**Kick-off: hand-cranked finishing machine for rough prototypes**

Our event team wants a table-top show machine that "finishes" a rough prototype in front of visitors. One person turns a crank. The piece travels past three stations, which coat it with lacquer, pour paint on it and throw confetti over it. We build one this year. It must be cheap.

**The workpiece.** Two 180 ml drinking cups glued base to base: 66 mm across the rims, 42 mm at the waist, 160 mm high, open at the top, 61 mm clear inside the rim. It weighs up to 0.5 kg and goes on and off without tools.

**What it must do**
- Carry the piece through 540 mm with 10 N of driving force.
- Finish a pass within a minute at an easy 30 turns a minute.
- Work every station with no second hand and no electricity.
- Lacquer at least half of the girth, waist included.
- Pour 20 ml of paint into the open top.
- Land confetti on the piece.
- Stand 10 N of hand load anywhere on the grip.

**Where it stands.** Indoors, loose on a table 750 mm deep that we may not drill or clamp. The crank is used from the front edge, and the operator's knuckles must clear the table. With everything moving, it may be 1,100 mm long and 650 mm high. One person carries it, so 7 kg dry at most.

**Wet work.** Lacquer and paint are water-based. Whatever applies the lacquer must come out without tools for rinsing.

**Looks.** The paint station should read as a figure at work from across the room.

**Who makes it.** A small makerspace used to flat sheet work. There is no money for moulds or special tooling, and everything else must come from ordinary shops.

The designer's answer:

## What the hand and the workpiece ask for

The sled will weigh about 0.37 kg and the piece 0.5 kg, so the track carries 0.87 × 9.81 = 8.5 N. At a friction of 0.3 that costs 2.6 N of the 10 N drive and leaves about 7 N for wiping and tripping. The harder case is 10 N on the end of the crank grip.

## One pass past three stations

The sled starts at the right and is hauled left. The piece meets the lacquer portal after 189 mm, the paint cup after 381 mm and the confetti box after 469 mm. A ramp on the sled's rear edge works the last two stations, so the crank sets their timing.

| Choice | Taken | Rejected | Why it loses |
|---|---|---|---|
| Drive | 1 mm string on the bare 8 mm shaft | M8 screw, 1.25 mm pitch | 432 turns for 540 mm |
| | | 38 mm drum | 123 mm a turn: the 110 mm pouring slope passes in under one turn |
| Triggers | ramp on the sled | levers pulled by the operator | needs a second hand |
| Lacquer | separate felt fingers | one straight felt edge | the rims hold it 12 mm off the waist |
| Paint | tipping cup | bottle with a tap | the ramp's flat top would hold it open for 70 mm, past the 61 mm mouth |
| Confetti | sprung flap | flap tipped slowly | the confetti starts about 190 mm behind the piece |
| Grip | long handle past the table's edge | short handle over the base | the grip passes about 10 mm over the base and less than 20 mm over the table |

## Winding in 540 mm

The string winds on a 9 mm mean diameter: 28.3 mm a turn, 19.1 turns a run. A 10 N pull needs 10 × 4.5 = 45 N mm, or 0.7 N at the 64 mm crank radius before bearing friction. The string only pulls, so a hand draws the sled home.

The handle is 346 mm long and splayed by 7.5°. With the base 80 mm behind the table's edge, nearly 150 mm of grip lies beyond it. That length governs the crank:

- Handle, 10 × 1 mm tube: 10 N × 320 mm / 58 mm³ = 55 MPa; the tube yields at 240 MPa.
- Shaft at the cross-pin hole: 3,390 N mm / 28.5 mm³ = 119 MPa. Even doubled by the hole's notch, that is under normalised C45's 340 MPa yield.
- Shaft seat: hub, web and two bosses make it 27 mm long, so 6 × 3,420 / (8 × 27²) = 3.5 MPa. Hub and web alone, 15 mm, would see over three times that; MDF takes about 10 MPa.
- Front bearing plate: about 38 N on 8 × 4 mm, or 1.2 MPa, on MDF again.

## Keeping the sled on its rails

Two aluminium tubes span 820 mm, 120 mm apart. With 4.3 N in the middle, each sags 4.3 × 820³ / (48 × 69,000 × 290) = 2.5 mm. At the end of travel the string rises at about 32° and lifts the sled's nose with 5.3 N, more than its weight can hold. Four nylon saddles round the tubes hold it down. The piece pushes onto a 61 mm foam ring, about 1 mm tight a side at its top.

## Wiping a waisted wall

Two felt combs hang from the portal's shelf. Each has 15 fingers, 9 mm wide at 11 mm pitch, which bend separately and follow the wall at their own height. The combs are dipped before a run. The lid lifts off, the frame lifts out for rinsing, and two caps catch the drips.

## Pouring from a hanging cup

The cup hangs from a jib on the figure's elbow. It is filled low, then hauled up 125 mm, where its foot clears the piece by 12 mm, and by 10 mm as it tips. The ramp lifts a follower by 28 mm on a 98.5 mm arm and turns the paint lever 16.5°. A cord turns the rocker about 43°, and its 105 mm nose lifts the cup's back by 105 × sin 43° = 72 mm.

## Throwing confetti

Two rubber bands pull 11.4 N at 30.7 mm from the lever rod: 0.35 N m. The ramp trips the catch, and a 115 mm kicker strikes the flap's horn with 3 N, 48 mm under the hinge. That gives 0.15 N m against about 0.02 N m of flap weight. A check string stops the flap after 58°.

## What the main pieces are made of

For one machine, nearly everything is a flat outline. Holes at an angle or through an edge are drilled afterwards. Finger joints have 0.2 mm of play a notch.

| Pieces | Material | Process |
|---|---|---|
| Base 10 mm, deck 8 mm | MDF | panel saw, template drilling, varnish |
| Rails, handle | aluminium 6061-T6 tube | sawn, faced, chamfered |
| Winch shaft, stop rod, lever rod | steel C45 | sawn, faced; shaft and lever rod cross-drilled |
| Crank web, wheel, bosses | plywood | laser; any handle hole drilled on a wedge |
| Hub, collars, bearing plates | MDF | laser; hub drilled |
| Left rail support; right | plywood; MDF | laser, drilled |
| Tow bar, ramp batten | beech | sawn, drilled |
| Portal and tower panels | plywood 5 mm | laser |
| Ramp, levers, kicker | plywood 9 mm | laser; ramp waxed |
| Catch, follower, horn, jib | plywood 5 mm | laser |
| Wiper frames; wipers | acrylic; felt | laser |
| Figure's torso | acrylic 3 mm | laser |
| Box panels, flap | MDF 4 mm | laser |
| Plug core; ring | plywood; foam | laser |

Bought: saddles, angle brackets, screws, nuts, washers, pins, cups, bottle caps, craft sticks, rubber bands, buffer, cord lock, blind ring, tape and string. There are no cables or hoses.

## Building and servicing it

1. Screw the housing floors to the base.
2. Build the sled round its rails, add the supports and bracket them down.
3. Fit the bearing plates, shaft and crank. The handle goes into the web first and lines up the other pieces.
4. Build the portal, tower and figure, then the box with its lever rod.
5. Tie the strings and test with water.

The catch band is a closed loop. It goes on before the lever; changing it later means unscrewing a bracket.

## Checked against the brief

- **Workpiece:** size and tool-free loading met; the foam's grip at 0.5 kg is to be tested.
- **Travel 540 mm:** met. **10 N drive:** the winch gives it; whether it is enough for felt and catch is to be tested.
- **Time:** met, 38 s of the 60 s at 30 turns a minute.
- **No second hand, no electricity:** met during the run. Cocking, filling and hoisting come before it.
- **Lacquer:** to be tested; I estimate three quarters of the girth.
- **Paint:** to be tested; I expect it within 25 mm of the axis. Rail sag delays the pour.
- **Confetti on the piece:** to be tested.
- **Grip load 10 N:** missed at the end stop, for the pull named below. Handle, shaft, seat and bearing hold by the sums above; twist in the crank web, the glued joints, the brackets and, once it is limited, the pull at the end stop are to be tested. The load tips the machine with 10 × 0.228 = 2.3 N m; the weight holds about 13 N m.
- **Loose on the table:** missed so far. 10 N sideways on the grip's end turns the base with 10 × 0.48 = 4.8 N m; at a friction of 0.3 it holds only 0.3 × 52 × 0.27 = 4.2 N m. It needs non-slip pads, which aren't in the model yet.
- **Knuckles:** met if the base stands no more than 80 mm behind the edge.
- **Length:** met, 962 mm of 1,100 mm with the crank turning. **Height:** met, about 585 mm of 650 mm.
- **Table depth:** met, 654 mm from the edge to the thrown lever, about 670 mm as the buffer gives, of 750 mm.
- **Mass:** met, about 5.3 kg estimated, of 7 kg. The base is 3.3 kg of it; at 18 mm thick it would take the machine to 7.9 kg.
- **Rinsing:** met.
- **Figure:** the tower has a torso, stick arms and a cup for a head; how it reads from across the room is to be tested.
- **Making:** met, with saw, laser and drill and no moulds. Whether ordinary shops stock the C45 tube is to be found out.
- **Low cost:** not costed; the parts list has to be priced before release.

Trade-offs I accept, except the knock, which stays open, and the pull at the end stop, which misses the brief:

- A 50 N knock bends the handle: 50 × 320 / 58 = 276 MPa, and the tube is sure of only 240 MPa. Downwards on the grip's end it leaves the machine standing, with 50 × 0.228 = 11.4 N m against about 13 N m. A handle 50 mm longer could tip it, with 50 × 0.278 = 13.9 N m. The shaft bends too, at 5 × 119 = 595 MPa. Whether both must be made stouter is still to be asked of the event team.
- Nothing limits the pull at the end stop. There, 10 N on the grip's end can put 10 × 77 / 4.5 = 171 N in the string, and the tow bar can crush a finger against the left support. Before release, the pull must be limited to little more than the 10 N of drive. What slips or lets go, at what pull, and how it is set again have to be worked out; it must still haul the sled past felt and catch.
- The deck has no rim, so the paint dose stays at 20 ml.
- The confetti lever has to be cocked by hand before every run.

design.py (build123d, millimetres) builds the pieces and their assembly, and ends with product, the parts list, where each made piece names the folder of its shop programs. Its other words: bodies: what moves as one, the first standing still; joins: how the copies of a body hold; joints: a tree, each at 0 in the pose drawn; after: joints that move first; holds_by: the pair that keeps a setting, or hand, or load; stops: copies that meet at the end of a range; couples: gears, screws, belts and cables; followers: pushed along until they touch; springs: their two ends; cables: drawn only; order: each copy with the way it comes from, and how far; show: about six seconds of the product at work; slack: loose by nature, but captive; prop: only held or worked on; slings: cloth or cord fast to two bodies; edge: stands at a table's edge; limbs: a latch, tab or flap that bends as part of its piece; carries: the load of its use; yearly: how many are made in a year; spec: the ratings, loads, sizes and flows of such a product; tools: tool points with their payload. Part 1 of 2:

FILE: design.py
"""HackerFinish Mk. 1: a hand crank hauls a prototype past two lacquer wipers, a tipping paint cup and a confetti thrower."""

from math import asin, atan2, cos, degrees, dist, pi, radians, sin, tan

from build123d import *


# Sheets and fits
THIN_PLY, PLY, THICK_PLY = 3, 5, 9
MDF = 4
PLAY = 0.2  # of a finger in its notch
GLUE_GAP = 0.1  # of a round seat that is glued
LEAD_IN = 0.5
TAPE = 0.2
FINGER = 11

# Base
BASE_L, BASE_W, BASE_T = 870, 500, 10
TABLE_EDGE = 330  # in front of the base's middle

# Track
RAIL_D, TUBE_WALL = 10, 1  # rails, handle and spacers are EN 754-7 drawn aluminium tube
RAIL_Y, RAIL_Z = 60, 44
SUPPORT_T = 6
LEFT_X, RIGHT_X = -412, 408  # inner faces of the rail supports
RAIL_STUB = 14  # beyond the right support
RAIL_L = RIGHT_X - LEFT_X + 2 * SUPPORT_T + RAIL_STUB
LEFT_W, LEFT_H = 160, 47
RIGHT_W, RIGHT_H = 144, 49
BRACKET_LEG, BRACKET_W, BRACKET_T = 25, 16, 2
BRACKET_HOLE_AT, BRACKET_HOLE_D = 17, 5.3
LEFT_BRACKETS = [-28, 28]
RIGHT_BRACKETS = [44]  # under the deck

# Winch
PLATE_W, PLATE_H, PLATE_Y = 54, 101, 70
PLATE_TENONS = [(7, 18), (29, 40)]
SHAFT_D, SHAFT_WALL, SHAFT_PLAY = 8, 2, 0.4  # EN 10305-1 drawn steel tube
SHAFT_X, SHAFT_Z = LEFT_X - SUPPORT_T - PLATE_W / 2, 89
SHAFT_FRONT, SHAFT_L = -150, 232
END_FLOAT = 0.3
COLLAR_D, HUB_T = 38, 6
WHEEL_D, WHEEL_OFFSET, WHEEL_HOLE_D = 76, 39, 8
WHEEL_SCREWS = [(-5.5, -11), (5.5, -11)]  # from the shaft's centre
CRANK_R, CRANK_ANGLE = 64, 17
HANDLE_D, HANDLE_L, HANDLE_SPLAY = 10, 346, 7.5  # 50 mm longer, and 50 N down on its end could tip the machine
HANDLE_RING_D = 16
WEB_W = 24  # the web behind hub and wheel carries the handle's load to the shaft
SHAFT_BOSS_D, SHAFT_BOSSES = 20, 2  # behind the web: 27 mm of seat in all, 3.5 MPa with 10 N on the grip
PIN_D, PIN_L, PIN_HOLE_D = 2, 24, 1.9  # ISO 2338 cross pins, reamed into the steel and pressed into the wood
STRING_D, STRING_HOLE_D, STRING_Y = 1, 2, -10

# Sled
TRAVEL = 540
DECK_L, DECK_W, DECK_T = 250, 176, 8
DECK_X, DECK_Z = RIGHT_X - DECK_L / 2, RAIL_Z + RAIL_D / 2
SADDLE_X, SADDLE_PITCH = 78, 28  # two saddles round each rail guide the sled and hold it down; their screw holes show in the deck
SADDLE_L, SADDLE_W, SADDLE_T, SADDLE_WALL, SADDLE_PLAY = 40, 12, 2.5, 2, 0.5
BATTEN, BATTEN_PILOT_DEPTH = 14, 6.6  # beech battens under the deck, screwed into blind pilots
TOW_X, TOW_L, TOW_HOLE_AT, TOW_SCREWS = LEFT_X + TRAVEL, 110, 22, [50, 89]  # the tow bar's nose is the end stop
RAMP_Y, RAMP_Z, RAMP_H, RAMP_NOSE = 91, 22, 31, 2  # behind the deck and as long as it
RAMP_RISE, RAMP_FALL = 110, 70  # sloped for both ways of travel
RAMP_SCREWS = [255, 331]
RAMP_BATTEN_X, RAMP_BATTEN_L, RAMP_BATTEN_W, RAMP_BATTEN_SCREWS = 240, 106, 23, [28, 78]
SAMPLE_X = 289
PLUG_D, PLUG_H, PLUG_CORE_D = 61, 10, 40  # a foam ring that the sample's foot is pushed over, 1 mm tight on each side at its top

# Cups: diameters of foot and rim, and height
CUP = (42, 66, 80)
PAINT_CUP = (34, 53, 66)
CUP_WALL, CUP_RIM = 0.4, 2
RIB_COUNT, RIB_PITCH, RIB_START, RIB_DEPTH = 16, 3.5, 7, 0.5

# Portal
PORTAL_X, PORTAL_FRONT = 100, -161
PORTAL_W, PORTAL_D, PORTAL_H = 65, 272, 295
PORTAL_Y, PORTAL_REAR, PORTAL_TOP = PORTAL_FRONT + PORTAL_D / 2, PORTAL_FRONT + PORTAL_D, BASE_T + PORTAL_H
BEAM_H, END_FINGER = 65, 16
BEAM_Z = PORTAL_TOP - BEAM_H
LEG_NOTCHES = [(0, END_FINGER), *((2 * END_FINGER + 2 * k * FINGER, 2 * END_FINGER + (2 * k + 1) * FINGER) for k in range(11)), (PORTAL_H - END_FINGER, PORTAL_H)]
LEG_TONGUES = [(-19.5, -6.5), (6.5, 19.5)]
LID_TONGUES = [((2 * k - 0.5) * FINGER, (2 * k + 0.5) * FINGER) for k in range(-5, 6)]
TAB_W, TAB_H, TAB_Z = 18, 37, 206
LEG_HOLE_D = 10  # level with the rails, behind the lower tab
LID_GRIP = 10  # the lid's rear tongues stand out this far, to lift it by
SHELF_Z, SHELF_TONGUE = TAB_Z + TAB_H - PLY - 1, 12  # the upper tabs cover the shelf's tongues
PORTAL_SCREWS = [(0, -122), (0, 122)]

# Wipers: two felt combs in a frame, dipped in water-based lacquer before a run and rinsed after it
WIPER_T, WIPER_LOW, WIPER_TOP = 2, 60, 262
SPINE_Y, SPINE_W, DRIP_TIP = 73, 14, 3  # what the felt doesn't keep runs down each spine to its tip
FRINGES, FRINGE_W, FRINGE_PITCH, FRINGE_TIP_Y, FRINGE_RISE = 15, 9, 11, 3, 6  # each finger follows the wall at its own height
SPINE_IN, SPINE_OUT, FRINGE_Z = SPINE_Y - SPINE_W / 2, SPINE_Y + SPINE_W / 2, WIPER_LOW + DRIP_TIP
WIPER_SCREW_Z = [72, 162, 252]
FRAME_KEY_Y, FRAME_EAR_Y, FRAME_GRIP_W, FRAME_GRIP_Z = 92, 100, 40, 290  # the keys stand in the shelf's slot, the ears rest on the shelf
WIPER_WINDOW = (20, 2 * SPINE_OUT + 6)  # passes the screws as the frame is lifted out
DRIP_CAP_D, DRIP_CAP_H, DRIP_CAP_WALL = 30, 12, 1  # under the spines

# Tower
TOWER_X, TOWER_FRONT, TOWER_W, TOWER_H = 11, 115, 90, 315
TOWER_Y, TOWER_REAR, TOWER_TOP = TOWER_FRONT + TOWER_W / 2, TOWER_FRONT + TOWER_W, BASE_T + TOWER_H
DOOR_H = 120
SHELF_LEVELS = [0, 60, DOOR_H, 249, TOWER_H - PLY]
SHELF_TONGUES = [(-30, -15.5), (-5.5, 5.5), (15.5, 30)]
TOWER_FINGERS = [*((19 + 2 * k * FINGER, 19 + (2 * k + 1) * FINGER) for k in range(12)), (283, 299)]
TOWER_SCREWS = [(x, y) for x in (-25, 25) for y in (-25, 25)]
BOTTLE_D, BOTTLE_BODY_H, BOTTLE_CAP_D, BOTTLE_H, BOTTLE_Y = 33, 38, 19, 52, 146

# Torso, arms and head
ACRYLIC, TORSO_H, TORSO_FINGERS = 3, 177, 15
BELT_W, BELT_Z = 48, 305
WIRE_D, WIRE_L, WIRE_Y, WIRE_Z = 2, 158, 25, 487
NECK_W = 83
HEAD_Z = WIRE_Z + WIRE_D / 2 + THIN_PLY
HEAD_TAPE_H = 36
STICK_L, STICK_W, STICK_T = 93, 10, 2
ELBOW_X, ELBOW_Z = 108, 445
UPPER_ARM_ANGLE, FOREARM_ANGLE = 40, -32
HIP_PAD_D = 20
BAR_W, BAR_T, BAR_L = 10, 5, 102  # ties the right elbow's sticks together

# Jib on the left elbow. It points at the track
JIB_IN, JIB_FRONT, JIB_KNEE, JIB_REAR = 5, 6, 100, 225
JIB_TIP, JIB_BODY = (-4, 6), (2, 20)  # underside and top, over the elbow
JIB_X = TOWER_X - ELBOW_X + JIB_IN
CUP_Y, LOCK_Y = 12, 219  # the tipped cup's lip is over the track's middle
HOIST = 125  # the cup is let down to be filled, and hauled up for a run until it clears the sample by 10 mm
LOCK_D, LOCK_L, LOCK_HOLE_D, BUTTON_D, BUTTON_OUT = 9, 14, 4, 7, 5
ROCKER_Y, ROCKER_Z, ROCKER_NOSE, ROCKER_TAIL = 150, ELBOW_Z + 12, 105, 24
ROCKER_HUB_R, ROCKER_END_R, ROCKER_GUIDE_AT = 6, 4, 9

# Paint cup and its string bail
KNOT_Z, CUP_LEAN = 229, 16
RING_R, RING_WIRE = 2.5, 1.2  # inside the bow
BAIL_H, TRUNNION = 62, 3  # the bail's side legs are tied this far under the rim, and the cup tips between them
TRIP_HOLE_AT = 40  # under the rim, in the back wall, 4 mm above a dose of 20 ml
PAINT_TAPE_H = 26
STALK_D, STALK_BORE, STALK_TAPE = 5, 3, (28, 47)

# Thrower
BOX_X, BOX_FRONT, BOX_W, BOX_D = -180, 142, 90, 95
BOX_Y = BOX_FRONT + BOX_D / 2
BOX_H, BOX_SIDE_H = 181, 68
BOX_FINGERS = [(7, 18), (30, 41), (53, 64)]
BOX_BACK_H = BOX_FINGERS[1][1]  # the flap's horn swings out over it
CHECK_HOLE_DOWN = 7  # under the back's top edge, in line with the horn; the check string is tied through it
BOX_TONGUES = [(-45, -25), (-15, -5), (5, 15), (25, 45)]
FLOOR_TONGUES = [(-30, -15), (15, 30)]
BOX_SCREWS = [(15, -25), (15, 22)]
FLAP_L, FLAP_ANGLE, FLAP_SETBACK, FLAP_CUP_AT = 92, 17, 6, 52
HINGE_Z = BASE_T + BOX_H - MDF
HINGE_W, HINGE_LEAF, HINGE_X = 18, 28, 35
DISC_D, DISC_X, LOW_DISC_Z, TOP_DISC_AT = 36, 39, 167, 16
TRAY_DEPTH, TRAY_T = 7, 1
LEVER_X, LEVER_Y, LEVER_Z = 65, 192, BASE_T + BRACKET_HOLE_AT
LEVER_W, LEVER_L, LEVER_SWING = 26, 174, 45
PAINT_SWING, ROCKER_SWING, CUP_TIP = 18, 47, 113  # at the paint lever's stop; the ramp moves it by 16.5 degrees
ROD_D, ROD_L, ROD_PLAY = 5, 150, 0.3
SPACER_D, SPACER_L = 8, 15
LEVER_BRACKET_X = 71
PEG_D, CATCH_PEG_AT, BAND_PEG_AT, CORD_HOLE_AT = 4, 38, 100, 168  # the pegs are ISO 2338 pins
STOP_D, STOP_L, STOP_BACK = SHAFT_D, 140, 32  # the same tube as the winch shaft
BUFFER_D, BUFFER_L = 18, 10
STOP_UP = STOP_BACK * tan(radians(90 - LEVER_SWING)) - (LEVER_W + BUFFER_D) / 2 / sin(radians(LEVER_SWING))
BAND_W, BAND_T = 3, 1  # each band pulls 5.7 N when cocked
BANDS = [-58.3, -55.1]  # from the box's middle
LIGHT_BAND_W, LIGHT_BAND_X = 1.5, 55.5  # these close the catch and bring the paint lever back, with 1.6 to 2.3 N
CATCH_Y, CATCH_Z, CATCH_X, CATCH_LIFT = 154, LEVER_Z + CATCH_PEG_AT, 48, 16
TOE, TOE_R, CATCH_HUB_R, CATCH_EAR = (-56, -24), 3, 9, (-12, -10)
HOOK_AT, HOOK_BITE, HOOK_BELLY = LEVER_Y - CATCH_Y, 2.5, -9  # the hook stands this far above the peg's centre
HOOK_NOSE, HOOK_LAND = (9, -6), 1.5  # the peg rides over the nose when the lever is cocked
HOOK_THROAT, HOOK_FLOOR = 12, -3  # the peg runs 4 mm past the hook before the kicker meets the box's front
REST_PIN_D, REST_PIN_L, REST_PIN_AT = 3, 18, (20, 1.5)
FOLLOWER_TOE, FOLLOWER_ARCH, FOLLOWER_HUB_R, FOLLOWER_H = (-98.5, 1), (-87, 6), 9, 46  # from the lever rod
FOLLOWER_ARM_W, FOLLOWER_WAIST, FOLLOWER_TAIL = 9, 22, 37
KICKER_R, KICKER_LEAN, KICKER_HUB_D, KICKER_TIP_D, KICKER_X = 115, 14, 24, 12, -31  # inside the box
HORN_L, HORN_W, HORN_X, HORN_HEEL, HORN_TENON = 155, 10, -38.5, 44, (28, 38)  # under the flap; it keeps the kicker's peg while the buffer gives
FLAP_SWING = 58
CUP_TAPE_ARC, CUP_TAPE_SLOPE, CUP_TAPE_LEAF = 34, 2, 9  # over the confetti cup's rim, on both sides


def turned(point, angle):
    """A point of a plane, turned about the origin."""
    a = radians(angle)
    return point[0] * cos(a) - point[1] * sin(a), point[0] * sin(a) + point[1] * cos(a)


SPLAY = tan(radians(HANDLE_SPLAY))
WEB_EYE = (-(PLY / 2 + HUB_T + THICK_PLY / 2) * SPLAY, -CRANK_R)
KICKER_TIP = turned((0, KICKER_R), KICKER_LEAN)
KICKER_PEG = (LEVER_Y + KICKER_TIP[0], LEVER_Z + KICKER_TIP[1])
HORN_FACE = KICKER_PEG[0] + PEG_D / 2 - BOX_FRONT  # behind the hinge; the horn hangs plumb
HORN_EYE = turned((HORN_FACE + HORN_W / 2, HORN_W / 2 - HORN_L), -FLAP_ANGLE)
CHECK_HOLE = (HORN_X + PLY / 2, BOX_BACK_H - CHECK_HOLE_DOWN)
BAND_FOOT, BAND_HEAD = (LEVER_Y + STOP_BACK, LEVER_Z + STOP_UP), (LEVER_Y, LEVER_Z + BAND_PEG_AT)
REST_PIN = (CATCH_Y + REST_PIN_AT[0], CATCH_Z + REST_PIN_AT[1])
CATCH_PIN = (CATCH_Y + CATCH_EAR[0], CATCH_Z + CATCH_EAR[1])
OVERCOCK = degrees(asin((LEVER_Y - BOX_FRONT - MDF - KICKER_TIP_D / 2) / KICKER_R)) - KICKER_LEAN
SADDLES = [(DECK_X + end * SADDLE_X, side * RAIL_Y) for end in (-1, 1) for side in (-1, 1)]
SADDLE_SCREWS = [(x, y + side * SADDLE_PITCH / 2) for x, y in SADDLES for side in (-1, 1)]
BATTEN_SCREWS = [*((TOW_X + at, 0) for at in TOW_SCREWS), *((RAMP_BATTEN_X + at, RAMP_Y - RAMP_BATTEN_W / 2) for at in RAMP_BATTEN_SCREWS)]
BRACKET_SCREWS = [
    *((LEFT_X + BRACKET_HOLE_AT, y) for y in LEFT_BRACKETS), *((RIGHT_X - BRACKET_HOLE_AT, y) for y in RIGHT_BRACKETS),
    *((BOX_X + side * (LEVER_BRACKET_X + BRACKET_HOLE_AT), LEVER_Y) for side in (-1, 1)),
]
FLOOR_SCREWS = [(x0 + x, y0 + y) for x0, y0, spots in ((PORTAL_X, PORTAL_Y, PORTAL_SCREWS), (TOWER_X, TOWER_Y, TOWER_SCREWS), (BOX_X, BOX_Y, BOX_SCREWS)) for x, y in spots]

# Countersunk wood screws: diameter, length, pilot hole
WHEEL_SCREW, FLOOR_SCREW, BRACKET_SCREW, BATTEN_SCREW = (2, 16, 1.4), (3, 12, 2.1), (3.5, 10, 2.5), (3, 20, 2.1)
SCREW_PLAY = 0.2
M4_HOLE_D, CATCH_HOLE_D = 4.5, 4.3  # ISO 273 medium and close clearance for M4
WASHER_T, THIN_NUT_H = 0.8, 2  # ISO 7089 and ISO 4035, M4
M3_HOLE_D, M3_WASHER_T, M3_NUT_H = 3.4, 0.5, 2.4  # ISO 273, ISO 7089 and ISO 4032, M3


# ---------------------------------------------------------------- shared features

def gaps(spans, start, end):
    """What is left of start..end between the spans."""
    ends = [start, *(v for span in spans for v in span), end]
    return [(a, b) for a, b in zip(ends[::2], ends[1::2]) if b - a > PLAY]


def notches_across(spans, y0, y1):
    """Takes notches or slots out of the open sketch, in a row along x."""
    for a, b in spans:
        with Locations(((a + b) / 2, (y0 + y1) / 2)):
            Rectangle(b - a + PLAY, abs(y1 - y0), mode=Mode.SUBTRACT)


def notches_up(spans, x0, x1):
    """Takes notches or slots out of the open sketch, in a row along y."""
    for a, b in spans:
        with Locations(((x0 + x1) / 2, (a + b) / 2)):
            Rectangle(abs(x1 - x0), b - a + PLAY, mode=Mode.SUBTRACT)


def screw_seats(spots, top, screw):
    """Countersunk holes for wood screws in the open part."""
    with Locations(*((x, y, top) for x, y in spots)):
        CounterSinkHole((screw[0] + SCREW_PLAY) / 2, screw[0], counter_sink_angle=90)


def bore(at, along, d, depth):
    """A drilled hole in the open part."""
    with Locations(Plane(at, z_dir=along)):
        Cylinder(d / 2, depth, align=(Align.CENTER, Align.CENTER, Align.MIN), mode=Mode.SUBTRACT)


def splayed_hole(t, x=0, y=0):
    """Where the handle's hole enters a sheet of thickness t, and its direction."""
    return (x + t / 2 * SPLAY, y, t), (-sin(radians(HANDLE_SPLAY)), 0, -cos(radians(HANDLE_SPLAY)))


def handle_seat(t, x=0, y=0):
    """The handle's hole through the open part."""
    with Locations(Location((x, y, t / 2), (0, HANDLE_SPLAY, 0))):
        Cylinder((HANDLE_D + GLUE_GAP) / 2, 3 * t, mode=Mode.SUBTRACT)


def cup_radius(cup, h):
    """Outside radius of a cup's wall at height h."""
    foot, rim, height = cup
    return foot / 2 + (rim / 2 - CUP_RIM - foot / 2) * h / (height - CUP_RIM)


def cup_section(cup, ribs=0):
    """Half section of a drinking cup with a rolled rim, standing on z = 0."""
    foot, rim, height = cup
    wall = [(cup_radius(cup, h), h) for h in (CUP_WALL, height - CUP_RIM)]
    levels = [RIB_START + k * RIB_PITCH / 2 for k in range(2 * ribs + 1)] if ribs else []
    wall[1:1] = [(cup_radius(cup, h) - RIB_DEPTH * (k % 2), h) for k, h in enumerate(levels)]
    inside = [(r - CUP_WALL, h) for r, h in reversed(wall)]
    with BuildSketch(Plane.XZ) as section:
        Polygon((0, 0), (foot / 2, 0), *wall[1:], (rim / 2, height - CUP_RIM), (rim / 2, height), (inside[0][0], height), *inside, (0, CUP_WALL), align=None)
        fillet(section.vertices().group_by(Axis.X)[-1], 0.45 * CUP_RIM)
    return section.sketch


def tube_section(d, wall=0):
    with BuildSketch() as section:
        Circle(d / 2)
        if wall:
            Circle(d / 2 - wall, mode=Mode.SUBTRACT)
    return section.sketch


def lead_ins(bar):
    """Chamfers both outer ends of the open part, a tube or rod."""
    chamfer(bar.edges().filter_by(GeomType.CIRCLE).group_by(SortBy.RADIUS)[-1], LEAD_IN)


# ---------------------------------------------------------------- base and track

def make_base():
    with BuildPart() as base:
        Box(BASE_L, BASE_W, BASE_T, align=(Align.CENTER, Align.CENTER, Align.MIN))
        for spots, screw in ((BRACKET_SCREWS, BRACKET_SCREW), (FLOOR_SCREWS, FLOOR_SCREW)):
            with Locations(*((x, y, BASE_T) for x, y in spots)):
                Hole(screw[2] / 2)
    return base.part


def make_rail():
    with BuildPart() as rail:
        extrude(tube_section(RAIL_D, TUBE_WALL), RAIL_L)
        lead_ins(rail)
    return rail.part


def support_outline(width, height, brackets):
    with BuildSketch() as outline:
        Rectangle(width, height, align=(Align.CENTER, Align.MIN))
        with Locations((-RAIL_Y, RAIL_Z - BASE_T), (RAIL_Y, RAIL_Z - BASE_T)):
            Circle((RAIL_D + GLUE_GAP) / 2, mode=Mode.SUBTRACT)
        with Locations(*((y, BRACKET_HOLE_AT) for y in brackets)):
            Circle(M4_HOLE_D / 2, mode=Mode.SUBTRACT)
    return outline.sketch


def make_left_support():
    with BuildPart() as support:
        with BuildSketch():
            add(support_outline(LEFT_W, LEFT_H, LEFT_BRACKETS))
            for side in (-1, 1):
                notches_up(PLATE_TENONS, side * (PLATE_Y - PLAY / 2), side * (PLATE_Y + MDF + PLAY / 2))
        extrude(amount=SUPPORT_T)
    return support.part


def make_right_support():
    with BuildPart() as support:
        extrude(support_outline(RIGHT_W, RIGHT_H, RIGHT_BRACKETS), SUPPORT_T)
    return support.part


def make_bracket():
    with BuildPart() as bracket:
        with BuildSketch(Plane.XZ) as section:
            Polygon((0, 0), (BRACKET_LEG, 0), (BRACKET_LEG, BRACKET_T), (BRACKET_T, BRACKET_T), (BRACKET_T, BRACKET_LEG), (0, BRACKET_LEG), align=None)
            fillet(section.vertices().sort_by_distance((BRACKET_T, BRACKET_T, 0))[0], BRACKET_T / 2)
            fillet(section.vertices().sort_by_distance((0, 0, 0))[0], 1.5 * BRACKET_T)
        extrude(amount=BRACKET_W / 2, both=True)
        screw_seats([(BRACKET_HOLE_AT, 0)], BRACKET_T, BRACKET_SCREW)
        bore((0, 0, BRACKET_HOLE_AT), (1, 0, 0), BRACKET_HOLE_D, BRACKET_T)
    return bracket.part


# ---------------------------------------------------------------- winch

def make_bearing_plate():
    with BuildPart() as plate:
        with BuildSketch():
            Rectangle(PLATE_W, PLATE_H, align=(Align.CENTER, Align.MIN))
            for a, b in PLATE_TENONS:
                with Locations((PLATE_W / 2, a)):
                    Rectangle(SUPPORT_T, b - a, align=Align.MIN)
            with Locations((0, SHAFT_Z - BASE_T)):
                Circle((SHAFT_D + SHAFT_PLAY) / 2, mode=Mode.SUBTRACT)
        extrude(amount=MDF)
    return plate.part


SHAFT_PIN_AT, SHAFT_STRING_AT = SHAFT_L - HUB_T - THICK_PLY / 2, SHAFT_L + SHAFT_FRONT - STRING_Y  # cross holes, from the rear end


def make_winch_shaft():
    with BuildPart() as shaft:
        extrude(tube_section(SHAFT_D, SHAFT_WALL), SHAFT_L)
        lead_ins(shaft)
        for z, d in ((SHAFT_PIN_AT, PIN_D), (SHAFT_STRING_AT, STRING_HOLE_D)):
            bore((-SHAFT_D / 2, 0, z), (1, 0, 0), d, SHAFT_D)
    return shaft.part


def make_collar():
    with BuildPart() as collar:
        Cylinder(COLLAR_D / 2, MDF, align=(Align.CENTER, Align.CENTER, Align.MIN))
        Hole((SHAFT_D + GLUE_GAP) / 2)
    return collar.part


def make_hub():
    with BuildPart() as hub:
        Cylinder(COLLAR_D / 2, HUB_T, align=(Align.CENTER, Align.CENTER, Align.MIN))
        Hole((SHAFT_D + GLUE_GAP) / 2)
        with Locations(*WHEEL_SCREWS):
            Hole((WHEEL_SCREW[0] + SCREW_PLAY) / 2)
    return hub.part


def make_crank_web():
    with BuildPart() as web:
        with BuildSketch():
            SlotCenterPoint((WEB_EYE[0] / 2, WEB_EYE[1] / 2), (0, 0), WEB_W)
        extrude(amount=THICK_PLY)
        Hole((SHAFT_D + GLUE_GAP) / 2)
        with Locations(*WHEEL_SCREWS):
            Hole(WHEEL_SCREW[2] / 2)
        handle_seat(THICK_PLY, *WEB_EYE)
        bore((-WEB_W / 2 - 1, 0, THICK_PLY / 2), (1, 0, 0), PIN_HOLE_D, WEB_W + 2)
    return web.part


def make_shaft_boss():
    with BuildPart() as boss:
        Cylinder(SHAFT_BOSS_D / 2, HUB_T, align=(Align.CENTER, Align.CENTER, Align.MIN))
        Hole((SHAFT_D + GLUE_GAP) / 2)
    return boss.part


WHEEL_SEATS = [(x, y + WHEEL_OFFSET) for x, y in WHEEL_SCREWS]


def make_crank_wheel():
    with BuildPart() as wheel:
        Cylinder(WHEEL_D / 2, PLY, align=(Align.CENTER, Align.CENTER, Align.MIN))
        Hole(WHEEL_HOLE_D / 2)
        screw_seats(WHEEL_SEATS, PLY, WHEEL_SCREW)
        handle_seat(PLY, y=WHEEL_OFFSET - CRANK_R)
    return wheel.part


def make_handle_ring():
    with BuildPart() as ring:
        Cylinder(HANDLE_RING_D / 2, THIN_PLY, align=(Align.CENTER, Align.CENTER, Align.MIN))
        handle_seat(THIN_PLY)
    return ring.part


def make_handle_boss():  # fills the gap between wheel and web
    with BuildPart() as boss:
        Cylinder(WEB_W / 2, HUB_T, align=(Align.CENTER, Align.CENTER, Align.MIN))
        handle_seat(HUB_T)
    return boss.part


def make_handle():
    with BuildPart() as handle:
        extrude(tube_section(HANDLE_D, TUBE_WALL), HANDLE_L)
        lead_ins(handle)
    return handle.part


# ---------------------------------------------------------------- sled

def make_deck():
    with BuildPart() as deck:
        Box(DECK_L, DECK_W, DECK_T, align=(Align.CENTER, Align.CENTER, Align.MIN))
        for spots, screw in ((SADDLE_SCREWS, BRACKET_SCREW), ([(SAMPLE_X, 0)], FLOOR_SCREW)):
            with Locations(*((x - DECK_X, y, DECK_T) for x, y in spots)):
                Hole(screw[2] / 2)
        for x, y in BATTEN_SCREWS:
            bore((x - DECK_X, y, 0), (0, 0, 1), BATTEN_SCREW[2], BATTEN_PILOT_DEPTH)
    return deck.part


def make_saddle():
    inside = RAIL_D / 2 + SADDLE_PLAY
    with BuildPart() as saddle:
        with BuildSketch(Plane.YZ):
            Rectangle(SADDLE_L, SADDLE_T, align=(Align.CENTER, Align.MIN))
            for r, mode in ((inside + SADDLE_WALL, Mode.ADD), (inside, Mode.SUBTRACT)):
                with BuildLine():
                    Polyline((-r, RAIL_D / 2), (-r, 0), (r, 0), (r, RAIL_D / 2))
                    CenterArc((0, RAIL_D / 2), r, 0, 180)
                make_face(mode=mode)
        extrude(amount=SADDLE_W / 2, both=True)
        screw_seats([(0, -SADDLE_PITCH / 2), (0, SADDLE_PITCH / 2)], SADDLE_T, BRACKET_SCREW)
    return saddle.part


def make_tow_bar():  # the haul string is knotted under it
    with BuildPart() as bar:
        Box(TOW_L, BATTEN, BATTEN, align=(Align.MIN, Align.CENTER, Align.MIN))
        screw_seats([(at, 0) for at in TOW_SCREWS], BATTEN, BATTEN_SCREW)
        with Locations((TOW_HOLE_AT, 0, BATTEN)):
            Hole(STRING_HOLE_D / 2)
    return bar.part


def make_ramp_batten():
    with BuildPart() as batten:
        Box(RAMP_BATTEN_L, RAMP_BATTEN_W, BATTEN, align=(Align.MIN, Align.CENTER, Align.MIN))
        screw_seats([(at, 0) for at in RAMP_BATTEN_SCREWS], BATTEN, BATTEN_SCREW)
        for x in RAMP_SCREWS:
            bore((x - RAMP_BATTEN_X, -RAMP_BATTEN_W / 2, BATTEN / 2), (0, 1, 0), BATTEN_SCREW[2], RAMP_BATTEN_W)
    return batten.part


def make_ramp():  # its origin is under the deck's right end
    with BuildPart() as ramp:
        with BuildSketch():
            Polygon((0, 0), (DECK_L, 0), (DECK_L, RAMP_NOSE), (DECK_L - RAMP_RISE, RAMP_H), (RAMP_FALL, RAMP_H), (0, RAMP_NOSE), align=None)
        extrude(amount=THICK_PLY)
        screw_seats([(RIGHT_X - x, DECK_Z - BATTEN / 2 - RAMP_Z) for x in RAMP_SCREWS], THICK_PLY, BATTEN_SCREW)
    return ramp.part


def make_plug_core():
    with BuildPart() as core:
        Cylinder(PLUG_CORE_D / 2, PLY, align=(Align.CENTER, Align.CENTER, Align.MIN))
        screw_seats([(0, 0)], PLY, FLOOR_SCREW)
    return core.part


def make_plug_ring():
    with BuildPart() as ring:
        extrude(tube_section(PLUG_D, (PLUG_D - PLUG_CORE_D) / 2), PLUG_H)
    return ring.part


def make_cup():
    with BuildPart() as cup:
        revolve(cup_section(CUP), Axis.Z)
    return cup.part


def make_ribbed_cup():
    with BuildPart() as cup:
        revolve(cup_section(CUP, RIB_COUNT), Axis.Z)
    return cup.part


# ---------------------------------------------------------------- portal: the lacquer station

def make_portal_leg():
    with BuildPart() as leg:
        with BuildSketch():
            Rectangle(PORTAL_W, PORTAL_H, align=(Align.CENTER, Align.MIN))
            for side in (-1, 1):
                notches_up(LEG_NOTCHES, side * PORTAL_W / 2, side * (PORTAL_W / 2 - PLY))
            notches_across(LEG_TONGUES, 0, PLY)
            notches_across(LEG_TONGUES, PORTAL_H - PLY, PORTAL_H)
            notches_across([(-SHELF_TONGUE / 2, SHELF_TONGUE / 2)], SHELF_Z - BASE_T, SHELF_Z - BASE_T + PLY + PLAY)
            with Locations((0, RAIL_Z - BASE_T)):
                Circle(LEG_HOLE_D / 2, mode=Mode.SUBTRACT)
        extrude(amount=PLY)
    return leg.part


def make_portal_side():
    sill = PORTAL_H - BEAM_H
    fingers = [(a - sill, b - sill) for a, b in LEG_NOTCHES if a >= sill]
    with BuildPart() as panel:
        with BuildSketch():
            Rectangle(PORTAL_D, BEAM_H, align=(Align.CENTER, Align.MIN))
            for end in (-1, 1):
                notches_up(gaps(fingers, 0, BEAM_H), end * PORTAL_D / 2, end * (PORTAL_D / 2 - PLY))
            notches_across(LID_TONGUES, BEAM_H - PLY, BEAM_H)
        extrude(amount=PLY)
    return panel.part


def portal_plate_outline(width):
    with BuildSketch() as outline:
        Rectangle(width, PORTAL_D)
        for end in (-1, 1):
            notches_across(gaps(LEG_TONGUES, -width / 2, width / 2), end * PORTAL_D / 2, end * (PORTAL_D / 2 - PLY))
    return outline.sketch


def make_portal_lid():
    with BuildPart() as lid:
        with BuildSketch():
            add(portal_plate_outline(PORTAL_W))
            for side in (-1, 1):
                notches_up(gaps(LID_TONGUES, -PORTAL_D / 2, PORTAL_D / 2), side * PORTAL_W / 2, side * (PORTAL_W / 2 - PLY))
            for a, b in LEG_TONGUES:
                with Locations(((a + b) / 2, PORTAL_D / 2)):
                    Rectangle(b - a - PLAY, LID_GRIP, align=(Align.CENTER, Align.MIN))
        extrude(amount=PLY)
    return lid.part


def make_portal_floor():
    with BuildPart() as floor:
        extrude(portal_plate_outline(PORTAL_W - 2 * PLY), PLY)
        screw_seats(PORTAL_SCREWS, PLY, FLOOR_SCREW)
        with Locations((0, -SPINE_Y - PORTAL_Y), (0, SPINE_Y - PORTAL_Y)):
            Hole(DRIP_CAP_D / 2 + PLAY)
    return floor.part


def make_portal_shelf():
    with BuildPart() as shelf:
        with BuildSketch():
            Rectangle(PORTAL_W - 2 * PLY - 2 * PLAY, PORTAL_D - 2 * PLY)
            Rectangle(SHELF_TONGUE, PORTAL_D)
            with Locations((0, -PORTAL_Y)):
                Rectangle(*WIPER_WINDOW, mode=Mode.SUBTRACT)
                Rectangle(WIPER_T + 2 * ACRYLIC + 2 * PLAY, 2 * (FRAME_KEY_Y + PLAY), mode=Mode.SUBTRACT)
        extrude(amount=PLY)
    return shelf.part


def make_portal_tab():
    with BuildPart() as tab:
        Box(TAB_W, TAB_H, PLY, align=(Align.CENTER, Align.MIN, Align.MIN))
    return tab.part


def make_wiper_frame():
    half = [(SPINE_IN, SHELF_Z), (SPINE_IN, FRINGE_Z), (SPINE_OUT, FRINGE_Z), (SPINE_OUT, SHELF_Z), (FRAME_KEY_Y, SHELF_Z), (FRAME_KEY_Y, SHELF_Z + PLY),
            (FRAME_EAR_Y, SHELF_Z + PLY), (FRAME_EAR_Y, WIPER_TOP), (FRAME_GRIP_W / 2, WIPER_TOP), (FRAME_GRIP_W / 2, FRAME_GRIP_Z)]
    with BuildPart() as frame:
        with BuildSketch():
            Polygon(*half, *((-y, z) for y, z in reversed(half)), align=None)
        extrude(amount=ACRYLIC)
        with Locations(*((side * SPINE_Y, z) for side in (-1, 1) for z in WIPER_SCREW_Z)):
            Hole(M3_HOLE_D / 2)
    return frame.part


def make_wiper():
    reach = FRINGE_TIP_Y - SPINE_IN
    with BuildPart() as wiper:
        with BuildSketch():
            Polygon((SPINE_IN, FRINGE_Z), (SPINE_Y, WIPER_LOW), (SPINE_OUT, FRINGE_Z), (SPINE_OUT, WIPER_TOP), (SPINE_IN, WIPER_TOP), align=None)
            with Locations(*((SPINE_IN, FRINGE_Z + k * FRINGE_PITCH) for k in range(FRINGES))):
                Polygon((0, 0), (0, FRINGE_W), (reach, FRINGE_RISE + FRINGE_W), (reach, FRINGE_RISE), align=None)
        extrude(amount=WIPER_T)
        with Locations(*((SPINE_Y, z) for z in WIPER_SCREW_Z)):
            Hole(M3_HOLE_D / 2)
    return wiper.part


def make_drip_cap():
    with BuildPart() as cap:
        Cylinder(DRIP_CAP_D / 2, DRIP_CAP_H, align=(Align.CENTER, Align.CENTER, Align.MIN))
        bore((0, 0, DRIP_CAP_WALL), (0, 0, 1), DRIP_CAP_D - 2 * DRIP_CAP_WALL, DRIP_CAP_H)
    return cap.part


# ---------------------------------------------------------------- tower: the paint station

def tower_face_outline(sill):
    """Front or rear wall, from the height sill up."""
    with BuildSketch() as outline:
        with Locations((0, sill)):
            Rectangle(TOWER_W, TOWER_H - sill, align=(Align.CENTER, Align.MIN))
        for side in (-1, 1):
            notches_up([f for f in TOWER_FINGERS if f[0] > sill], side * TOWER_W / 2, side * (TOWER_W / 2 - PLY))
        for level in SHELF_LEVELS:
            if level >= sill:
                notches_across(SHELF_TONGUES, level, level + PLY + PLAY)
    return outline.sketch


def make_tower_front():
    with BuildPart() as wall:
        extrude(tower_face_outline(DOOR_H), PLY)
    return wall.part


def make_tower_back():
    with BuildPart() as wall:
        extrude(tower_face_outline(0), PLY)
    return wall.part


def make_tower_side():
    with BuildPart() as wall:
        with BuildSketch():
            Rectangle(TOWER_W, TOWER_H, align=(Align.CENTER, Align.MIN))
            notches_up(gaps([f for f in TOWER_FINGERS if f[0] > DOOR_H], DOOR_H, TOWER_H), -TOWER_W / 2, PLY - TOWER_W / 2)
            notches_up(gaps(TOWER_FINGERS, 0, TOWER_H), TOWER_W / 2 - PLY, TOWER_W / 2)
            for level in SHELF_LEVELS:
                notches_across(SHELF_TONGUES, level, level + PLY + PLAY)
        extrude(amount=PLY)
    return wall.part


def shelf_outline():
    with BuildSketch() as outline:
        Rectangle(TOWER_W - 2 * PLY, TOWER_W - 2 * PLY)
        for a, b in SHELF_TONGUES:
            with Locations(((a + b) / 2, 0)):
                Rectangle(b - a, TOWER_W)
            with Locations((0, (a + b) / 2)):
                Rectangle(TOWER_W, b - a)
    return outline.sketch


def make_tower_shelf():
    with BuildPart() as shelf:
        extrude(shelf_outline(), PLY)
    return shelf.part


def make_tower_floor():
    with BuildPart() as floor:
        extrude(shelf_outline(), PLY)
        screw_seats(TOWER_SCREWS, PLY, FLOOR_SCREW)
    return floor.part


def make_paint_bottle():
    with BuildPart() as bottle:
        Cylinder(BOTTLE_D / 2, BOTTLE_BODY_H, align=(Align.CENTER, Align.CENTER, Align.MIN))
        fillet(bottle.edges().sort_by(Axis.Z)[-1], (BOTTLE_D - BOTTLE_CAP_D) / 2 - 1)
        fillet(bottle.edges().sort_by(Axis.Z)[0], 2)
        Cylinder(BOTTLE_CAP_D / 2, BOTTLE_H, align=(Align.CENTER, Align.CENTER, Align.MIN))
    return bottle.part


TORSO_NOTCHES = [(k * TORSO_H / TORSO_FINGERS, (k + 1) * TORSO_H / TORSO_FINGERS) for k in range(1, TORSO_FINGERS, 2)]
WIRE_HOLES = [(side * WIRE_Y, WIRE_Z - TOWER_TOP) for side in (-1, 1)]


def torso_outline(notches):
    with BuildSketch() as outline:
        Rectangle(TOWER_W, TORSO_H, align=(Align.CENTER, Align.MIN))
        for side in (-1, 1):
            notches_up(notches, side * TOWER_W / 2, side * (TOWER_W / 2 - ACRYLIC))
    return outline.sketch


def make_torso_face():
    with BuildPart() as panel:
        extrude(torso_outline(TORSO_NOTCHES), ACRYLIC)
    return panel.part


def make_torso_side():
    with BuildPart() as panel:
        extrude(torso_outline(gaps(TORSO_NOTCHES, 0, TORSO_H)), ACRYLIC)
        with Locations(*WIRE_HOLES):
            Hole((WIRE_D + GLUE_GAP) / 2)
    return panel.part


def make_belt_tape():
    with BuildPart() as tape:
        with BuildSketch():
            RectangleRounded(TOWER_W + 2 * TAPE, TOWER_W + 2 * TAPE, TAPE)
            Rectangle(TOWER_W, TOWER_W, mode=Mode.SUBTRACT)
        extrude(amount=BELT_W)
    return tape.part


def make_neck_wire():
    with BuildPart() as wire:
        extrude(tube_section(WIRE_D), WIRE_L)
    return wire.part


def make_neck_plate():
    with BuildPart() as plate:
        Box(NECK_W, NECK_W, THIN_PLY, align=(Align.CENTER, Align.CENTER, Align.MIN))
    return plate.part


def make_head_tape():
    _, rim, height = CUP
    inside = [(cup_radius(CUP, h), h) for h in (height - HEAD_TAPE_H, height - 0.7 * HEAD_TAPE_H)] + [(rim / 2, height - CUP_RIM), (rim / 2, height)]
    with BuildPart() as tape:
        with BuildSketch(Plane.XZ):
            Polygon(*((r + TAPE, h) for r, h in inside), *reversed(inside), align=None)
        revolve(axis=Axis.Z)
    return tape.part


def make_craft_stick():
    with BuildPart() as stick:
        with BuildSketch():
            with Locations(((STICK_L - STICK_W) / 2, 0)):
                SlotOverall(STICK_L, STICK_W)
        extrude(amount=STICK_T / 2, both=True)
    return stick.part


def make_hip_pad():
    with BuildPart() as pad:
        Cylinder(HIP_PAD_D / 2, STICK_T, align=(Align.CENTER, Align.CENTER, Align.MIN))
    return pad.part


def make_elbow_bar():
    with BuildPart() as bar:
        Box(BAR_W, BAR_L, BAR_T)
    return bar.part


JIB_SEAT = STICK_W / 2 / cos(radians(UPPER_ARM_ANGLE)) + (JIB_IN + PLY / 2) * tan(radians(UPPER_ARM_ANGLE))
JIB_HOLES = [(CUP_Y, JIB_TIP[0]), (LOCK_Y, JIB_BODY[0])]


def make_jib():
    """Notched over the left elbow's sticks. The cup hangs from its tip, and both strings end in the cord lock under its heel."""
    (tip_low, tip_top), (low, top) = JIB_TIP, JIB_BODY
    with BuildPart() as jib:
        with BuildSketch():
            Polygon((JIB_FRONT, tip_low), (2 * CUP_Y, tip_low), (JIB_KNEE, low), (JIB_REAR, low), (JIB_REAR, top), (JIB_KNEE, top), (2 * CUP_Y, tip_top), (JIB_FRONT, tip_top), align=None)
            notches_across([(TOWER_FRONT - 2 * STICK_T, TOWER_FRONT), (TOWER_REAR, TOWER_REAR + 2 * STICK_T)], low, JIB_SEAT)
        extrude(amount=PLY)
        with Locations((ROCKER_Y, ROCKER_Z - ELBOW_Z)):
            Hole(M3_HOLE_D / 2)
        for y, z in JIB_HOLES:
            bore((y, z, PLY / 2), (0, 1, 0), STRING_HOLE_D, top - z)
    return jib.part


def make_rocker():
    with BuildPart() as rocker:
        with BuildSketch():
            with BuildLine():
                CenterArc((0, 0), ROCKER_HUB_R, 0, 360)
                CenterArc((-ROCKER_NOSE, 0), ROCKER_END_R, 0, 360)
                CenterArc((ROCKER_TAIL, 0), ROCKER_END_R, 0, 360)
            make_hull()
        extrude(amount=THIN_PLY)
        Hole(M3_HOLE_D / 2)
        with Locations((-ROCKER_NOSE, 0), (-ROCKER_GUIDE_AT, 0), (ROCKER_TAIL, 0)):
            Hole(STRING_HOLE_D / 2)
    return rocker.part


def make_cord_lock():  # its spring presses the button against both strings
    with BuildPart() as lock:
        Cylinder(LOCK_D / 2, LOCK_L)
        bore((0, 0, LOCK_HOLE_D), (0, 0, 1), BUTTON_D, LOCK_L)
        bore((0, -LOCK_D, 0), (0, 1, 0), LOCK_HOLE_D, 2 * LOCK_D)
    return lock.part


def make_lock_button():
    with BuildPart() as button:
        with Locations((0, 0, LOCK_HOLE_D)):
            Cylinder(BUTTON_D / 2, LOCK_L / 2 - LOCK_HOLE_D + BUTTON_OUT, align=(Align.CENTER, Align.CENTER, Align.MIN))
    return button.part


def make_cup_ring():
    with BuildPart() as ring:
        with Locations(Plane.XZ):
            Torus(RING_R, RING_WIRE / 2)
    return ring.part


def make_stalk_tape():
    with BuildPart() as tape:
        with BuildSketch(Plane.XY.offset(STALK_TAPE[0])):
            add(tube_section(STALK_D, (STALK_D - STALK_BORE) / 2))
        extrude(amount=STALK_TAPE[1] - STALK_TAPE[0])
    return tape.part


TRUNNION_Z, TRIP_HOLE_Z = PAINT_CUP[2] - TRUNNION, PAINT_CUP[2] - TRIP_HOLE_AT


def make_paint_cup():
    with BuildPart() as cup:
        revolve(cup_section(PAINT_CUP), Axis.Z)
        bore((0, 0, TRIP_HOLE_Z), (0, 1, 0), STRING_HOLE_D, PAINT_CUP[1])
    return cup.part


def make_paint_tape():
    inside = [(cup_radius(PAINT_CUP, h), h) for h in (PAINT_CUP[2] - PAINT_TAPE_H, PAINT_CUP[2] - CUP_RIM)]
    with BuildPart() as tape:
        with BuildSketch(Plane.XZ):
            Polygon(*((r + TAPE, h) for r, h in inside), *reversed(inside), align=None)
        revolve(axis=Axis.Z)
    return tape.part


# ---------------------------------------------------------------- thrower: the confetti station

FOOT_TONGUES = [(max(a, MDF - BOX_W / 2), min(b, BOX_W / 2 - MDF)) for a, b in BOX_TONGUES]


def box_face_outline(height):
    with BuildSketch() as outline:
        Rectangle(BOX_W, height, align=(Align.CENTER, Align.MIN))
        notches_across(BOX_TONGUES, 0, MDF)
        for side in (-1, 1):
            notches_up(BOX_FINGERS, side * BOX_W / 2, side * (BOX_W / 2 - MDF))
    return outline.sketch


def make_box_front():
    with BuildPart() as wall:
        with BuildSketch():
            add(box_face_outline(BOX_H))
            notches_across([(a - PLAY, b + PLAY) for a, b in BOX_TONGUES], BOX_H - MDF, BOX_H)
        extrude(amount=MDF)
    return wall.part


def make_box_back():
    with BuildPart() as wall:
        extrude(box_face_outline(BOX_BACK_H), MDF)
        with Locations(CHECK_HOLE):
            Hole(STRING_HOLE_D / 2)
    return wall.part


BOX_SIDE_HOLES = [  # lever rod, stop rod, catch screw and rest pin
    (LEVER_Y - BOX_Y, LEVER_Z - BASE_T, ROD_D + ROD_PLAY),
    (BAND_FOOT[0] - BOX_Y, BAND_FOOT[1] - BASE_T, STOP_D + GLUE_GAP),
    (CATCH_Y - BOX_Y, CATCH_Z - BASE_T, CATCH_HOLE_D),
    (REST_PIN[0] - BOX_Y, REST_PIN[1] - BASE_T, REST_PIN_D + GLUE_GAP),
]


def make_box_side():
    with BuildPart() as wall:
        with BuildSketch():
            Rectangle(BOX_D, BOX_SIDE_H, align=(Align.CENTER, Align.MIN))
            for end, height in ((-1, BOX_SIDE_H), (1, BOX_BACK_H)):
                notches_up(gaps([f for f in BOX_FINGERS if f[0] < height], 0, height), end * BOX_D / 2, end * (BOX_D / 2 - MDF))
            notches_across(FLOOR_TONGUES, 0, MDF)
            for x, y, d in BOX_SIDE_HOLES:
                with Locations((x, y)):
                    Circle(d / 2, mode=Mode.SUBTRACT)
        extrude(amount=MDF)
    return wall.part


def make_box_floor():
    with BuildPart() as floor:
        with BuildSketch():
            Rectangle(BOX_W - 2 * MDF, BOX_D - 2 * MDF)
            for a, b in FOOT_TONGUES:
                with Locations(((a + b) / 2, 0)):
                    Rectangle(b - a, BOX_D)
            for a, b in FLOOR_TONGUES:
                with Locations((0, (a + b) / 2)):
                    Rectangle(BOX_W, b - a)
        extrude(amount=MDF)
        screw_seats(BOX_SCREWS, MDF, FLOOR_SCREW)
    return floor.part


def make_flap():
    with BuildPart() as flap:
        with BuildSketch():
            Rectangle(BOX_W, FLAP_L, align=(Align.CENTER, Align.MIN))
            notches_across(gaps(BOX_TONGUES, -BOX_W / 2, BOX_W / 2), 0, FLAP_SETBACK)
            notches_up([HORN_TENON], HORN_X - PLAY / 2, HORN_X + PLY + PLAY / 2)
            with Locations((0, FLAP_CUP_AT)):
                Circle(CUP[1] / 2 - CUP_RIM + PLAY, mode=Mode.SUBTRACT)
        extrude(amount=MDF)
    return flap.part


def make_flap_horn():
    """The blade that the kicker's peg strikes; a check string in its eye stops the flap short."""
    top = HORN_FACE / cos(radians(FLAP_ANGLE))
    tip = [turned((x, -HORN_L), -FLAP_ANGLE) for x in (HORN_FACE, HORN_FACE + HORN_W)]
    with BuildPart() as horn:
        with BuildSketch():
            Polygon((top, 0), *tip, (HORN_HEEL, 0), align=None)
            with Locations((HORN_TENON[0], 0)):
                Rectangle(HORN_TENON[1] - HORN_TENON[0], MDF, align=Align.MIN)
        extrude(amount=PLY)
        with Locations(HORN_EYE):
            Hole(STRING_HOLE_D / 2)
    return horn.part


def make_hinge_tape():
    inside = [(0, -HINGE_LEAF), (0, 0), turned((0, MDF), FLAP_ANGLE), turned((HINGE_LEAF, MDF), FLAP_ANGLE)]
    crease = (-TAPE, -TAPE * tan(radians(FLAP_ANGLE / 2)))
    outside = [(-TAPE, -HINGE_LEAF), crease, turned((-TAPE, MDF + TAPE), FLAP_ANGLE), turned((HINGE_LEAF, MDF + TAPE), FLAP_ANGLE)]
    with BuildPart() as tape:
        with BuildSketch():
            Polygon(*inside, *reversed(outside), align=None)
        extrude(amount=HINGE_W / 2, both=True)
    return tape.part

def make_hinge_disc():
    with BuildPart() as disc:
        Cylinder(DISC_D / 2, MDF, align=(Align.CENTER, Align.CENTER, Align.MIN))
    return disc.part


def make_cup_tape():
    r = CUP[1] / 2
    under = [(r - CUP_RIM, CUP_RIM), (r, CUP_RIM), (r + CUP_TAPE_SLOPE, 0), (r + CUP_TAPE_LEAF, 0)]
    with BuildPart() as tape:
        with BuildSketch(Plane.XZ.rotated((0, 0, -CUP_TAPE_ARC / 2))):
            Polygon(*under, *((x, z + TAPE) for x, z in reversed(under)), align=None)
        revolve(axis=Axis.Z, revolution_arc=CUP_TAPE_ARC)
    return tape.part


TRAY_Z = CUP[2] - TRAY_DEPTH - TRAY_T
TRAY_D = round(2 * (cup_radius(CUP, TRAY_Z) - CUP_WALL) - GLUE_GAP, 1)


def make_tray():
    with BuildPart() as tray:
        Cylinder(TRAY_D / 2, TRAY_T, align=(Align.CENTER, Align.CENTER, Align.MIN))
    return tray.part


LEVER_HOLES = [(0, ROD_D + ROD_PLAY), (CATCH_PEG_AT, PEG_D + GLUE_GAP), (BAND_PEG_AT, PEG_D + GLUE_GAP), (CORD_HOLE_AT, STRING_HOLE_D)]


def make_lever():
    with BuildPart() as lever:
        with BuildSketch():
            Circle(LEVER_W / 2)
            Rectangle(LEVER_W, LEVER_L, align=(Align.CENTER, Align.MIN))
        extrude(amount=THICK_PLY)
        for at, d in LEVER_HOLES:
            with Locations((0, at)):
                Hole(d / 2)
        bore((LEVER_W / 2, 0, THICK_PLY / 2), (-1, 0, 0), PIN_HOLE_D, LEVER_W)
    return lever.part


# Place and direction of the lever's pin and the kicker's; the kicker's lies square to the buffer's blow, where the rod bends
ROD_HOLES = [(ROD_L / 2 - LEVER_X, (1, 0)), (ROD_L / 2 + KICKER_X + THICK_PLY / 2, (0, 1))]


def make_lever_rod():
    with BuildPart() as rod:
        extrude(tube_section(ROD_D), ROD_L)
        lead_ins(rod)
        for z, (x, y) in ROD_HOLES:
            bore((-x * ROD_D / 2, -y * ROD_D / 2, z), (x, y, 0), PIN_D, ROD_D)
    return rod.part


def make_stop_rod():
    with BuildPart() as rod:
        extrude(tube_section(STOP_D, SHAFT_WALL), STOP_L)
        lead_ins(rod)
    return rod.part


def make_buffer():  # takes the lever's blow
    with BuildPart() as buffer:
        extrude(tube_section(BUFFER_D, (BUFFER_D - STOP_D) / 2), BUFFER_L)
    return buffer.part


def make_spacer():
    with BuildPart() as spacer:
        extrude(tube_section(SPACER_D, TUBE_WALL), SPACER_L)
    return spacer.part


def make_catch():
    """A see-saw: a band on its ear keeps the hook up behind the lever's peg until the ramp lifts the toe."""
    rear = HOOK_AT + PEG_D / 2
    nose, throat = rear + HOOK_NOSE[0], rear - HOOK_THROAT
    with BuildPart() as catch:
        with BuildSketch():
            with BuildLine():
                CenterArc((0, 0), CATCH_HUB_R, 0, 360)
                CenterArc(TOE, TOE_R, 0, 360)
                CenterArc(CATCH_EAR, CATCH_HUB_R, 0, 360)
            make_hull()
            Polygon((0, HOOK_BELLY), (nose, HOOK_BELLY), (nose, HOOK_NOSE[1]), (rear + HOOK_LAND, HOOK_BITE), (rear, HOOK_BITE), (rear, HOOK_FLOOR),
                    (throat, HOOK_FLOOR), (throat + HOOK_FLOOR, 0), (0, 0), align=None)
        extrude(amount=PLY)
        Hole(CATCH_HOLE_D / 2)
        with Locations(CATCH_EAR):
            Hole((REST_PIN_D + GLUE_GAP) / 2)
    return catch.part


def make_follower():
    """Pegged to the paint lever: its toe rides the ramp, so that the cup tips only as fast as the crank turns."""
    face = REST_PIN[0] + REST_PIN_D / 2 - LEVER_Y
    with BuildPart() as follower:
        with BuildSketch():
            Circle(FOLLOWER_HUB_R)
            with Locations(FOLLOWER_TOE):
                Circle(TOE_R)
            Polygon((0, -FOLLOWER_HUB_R), (FOLLOWER_HUB_R, 0), (FOLLOWER_HUB_R, FOLLOWER_H), (face, FOLLOWER_H), (face, FOLLOWER_WAIST),
                    (FOLLOWER_TOE[0] + TOE_R, FOLLOWER_ARCH[1] + FOLLOWER_ARM_W), (FOLLOWER_TOE[0] - TOE_R, FOLLOWER_TOE[1]), (FOLLOWER_TOE[0] + TOE_R / 2, FOLLOWER_TOE[1] - TOE_R / 2),
                    FOLLOWER_ARCH, align=None)
            with Locations(Rot(Z=degrees(atan2(STOP_UP, STOP_BACK)) + PAINT_SWING) * Pos(Y=STOP_D / 2)):
                Rectangle(FOLLOWER_TAIL, FOLLOWER_ARM_W, align=Align.MIN)
        extrude(amount=PLY)
        Hole((SPACER_D + GLUE_GAP) / 2)
        with Locations((0, CATCH_PEG_AT)):
            Hole((PEG_D + GLUE_GAP) / 2)
    return follower.part


def make_kicker():
    with BuildPart() as kicker:
        with BuildSketch():
            with Locations(KICKER_TIP):
                Circle(KICKER_TIP_D / 2)
            Circle(KICKER_HUB_D / 2)
            Polygon(*(turned(p, KICKER_LEAN) for p in ((KICKER_HUB_D / 2, 0), (KICKER_TIP_D / 2, KICKER_R), (-KICKER_TIP_D / 2, KICKER_R), (-KICKER_HUB_D / 2, 0))), align=None)
        extrude(amount=THICK_PLY)
        Hole((ROD_D + GLUE_GAP) / 2)
        with Locations(KICKER_TIP):
            Hole((PEG_D + GLUE_GAP) / 2)
        bore((0, -KICKER_HUB_D / 2, THICK_PLY / 2), (0, 1, 0), PIN_HOLE_D, KICKER_HUB_D + PIN_D)
    return kicker.part


def band_outline(foot_d, head_d, length, t):
    """The loop round two pins, t outside them."""
    lean = degrees(asin((foot_d - head_d) / 2 / length))
    foot, head = (turned((0, d / 2 + t), -lean) for d in (foot_d, head_d))
    with BuildSketch() as outline:
        Circle(foot_d / 2 + t)
        with Locations((length, 0)):
            Circle(head_d / 2 + t)
        Polygon((foot[0], -foot[1]), (length + head[0], -head[1]), (length + head[0], head[1]), foot, align=None)
    return outline.sketch


def make_rubber_band(foot_d, head_d, length, width):  # as stretched
    with BuildPart() as band:
        with BuildSketch():
            add(band_outline(foot_d, head_d, length, BAND_T))
            add(band_outline(foot_d, head_d, length, 0), mode=Mode.SUBTRACT)
        extrude(amount=width / 2, both=True)
    return band.part


# ---------------------------------------------------------------- standard parts

def make_wood_screw(d, length):
    with BuildPart() as screw:
        with BuildSketch(Plane.XZ):
            Polygon((0, 0), (0, -length), (0.1, -length), (d / 2, 1.2 * d - length), (d / 2, -d / 2), (d, 0), align=None)
        revolve(axis=Axis.Z)
    return screw.part


def make_pan_screw(d, length, head_d, head_h):
    with BuildPart() as screw:
        Cylinder(head_d / 2, head_h, align=(Align.CENTER, Align.CENTER, Align.MIN))
        fillet(screw.edges().sort_by(Axis.Z)[-1], head_h / 2)
        Cylinder(d / 2, length, align=(Align.CENTER, Align.CENTER, Align.MAX))
    return screw.part


def make_nut(d, flats, height, collar=0):
    with BuildPart() as nut:
        with BuildSketch():
            RegularPolygon(flats / 2, 6, major_radius=False)
        extrude(amount=height)
        Cylinder(0.47 * flats, height + collar, align=(Align.CENTER, Align.CENTER, Align.MIN))
        Hole(d / 2)
    return nut.part


def make_washer(bore_d, d, t):
    with BuildPart() as washer:
        Cylinder(d / 2, t, align=(Align.CENTER, Align.CENTER, Align.MIN))
        Hole(bore_d / 2)
    return washer.part


def make_pin(d, length):
    with BuildPart() as pin:
        Cylinder(d / 2, length, align=(Align.CENTER, Align.CENTER, Align.MIN))
        chamfer(pin.edges().filter_by(GeomType.CIRCLE), d / 10)
    return pin.part


# ---------------------------------------------------------------- places

def facing(x, y, z):
    """A sheet that stands across the view, with its back at y."""
    return Plane((x, y, z), x_dir=(1, 0, 0), z_dir=(0, -1, 0)).location


def edge_on(x, y, z, way=1):
    """A sheet that stands across the rails, or a round piece along them, from x toward way."""
    return Plane((x, y, z), x_dir=(0, way, 0), z_dir=(way, 0, 0)).location


def beside_box(side, offset, t, y, z):
    """A sheet of thickness t whose inner face lies so far to that side of the box's middle."""
    return edge_on(BOX_X + side * offset - t * (side < 0), y, z)


def elbow(side, y, angle):
    """A stick from that elbow toward the torso."""
    return facing(TOWER_X + side * ELBOW_X, y, ELBOW_Z) * Rot(Z=90 + side * (90 - angle))


def stretched(x, foot, head):
    """A band so far from the box's middle, from one pin to the other."""
    return edge_on(BOX_X + x, *foot) * Rot(Z=degrees(atan2(head[1] - foot[1], head[0] - foot[0])))


def under_deck(x, y, down=0):
    """A piece that is screwed to the deck from below."""
    return Location((x, y, DECK_Z - down), (180, 0, 0))


def spot(place, x=0, y=0, z=0):
    """A point of a placed piece, in the product's frame."""
    return [round(v, 3) for v in (place * Pos(x, y, z)).position]


def way(place, x=0, y=0, z=0):
    """A direction of a placed piece, in the product's frame."""
    return [round(v, 6) for v in (place * Pos(x, y, z)).position - place.position]


SIDES = (-1, 1)
CRANK = facing(SHAFT_X, SHAFT_FRONT, SHAFT_Z) * Rot(Z=-CRANK_ANGLE)
HANDLE = CRANK * Pos(0, -CRANK_R, PLY / 2) * Rot(Y=HANDLE_SPLAY) * Pos(Z=-PLY / 2 - HUB_T - THICK_PLY)
BOX_BACK = facing(BOX_X, BOX_FRONT + BOX_D, BASE_T)
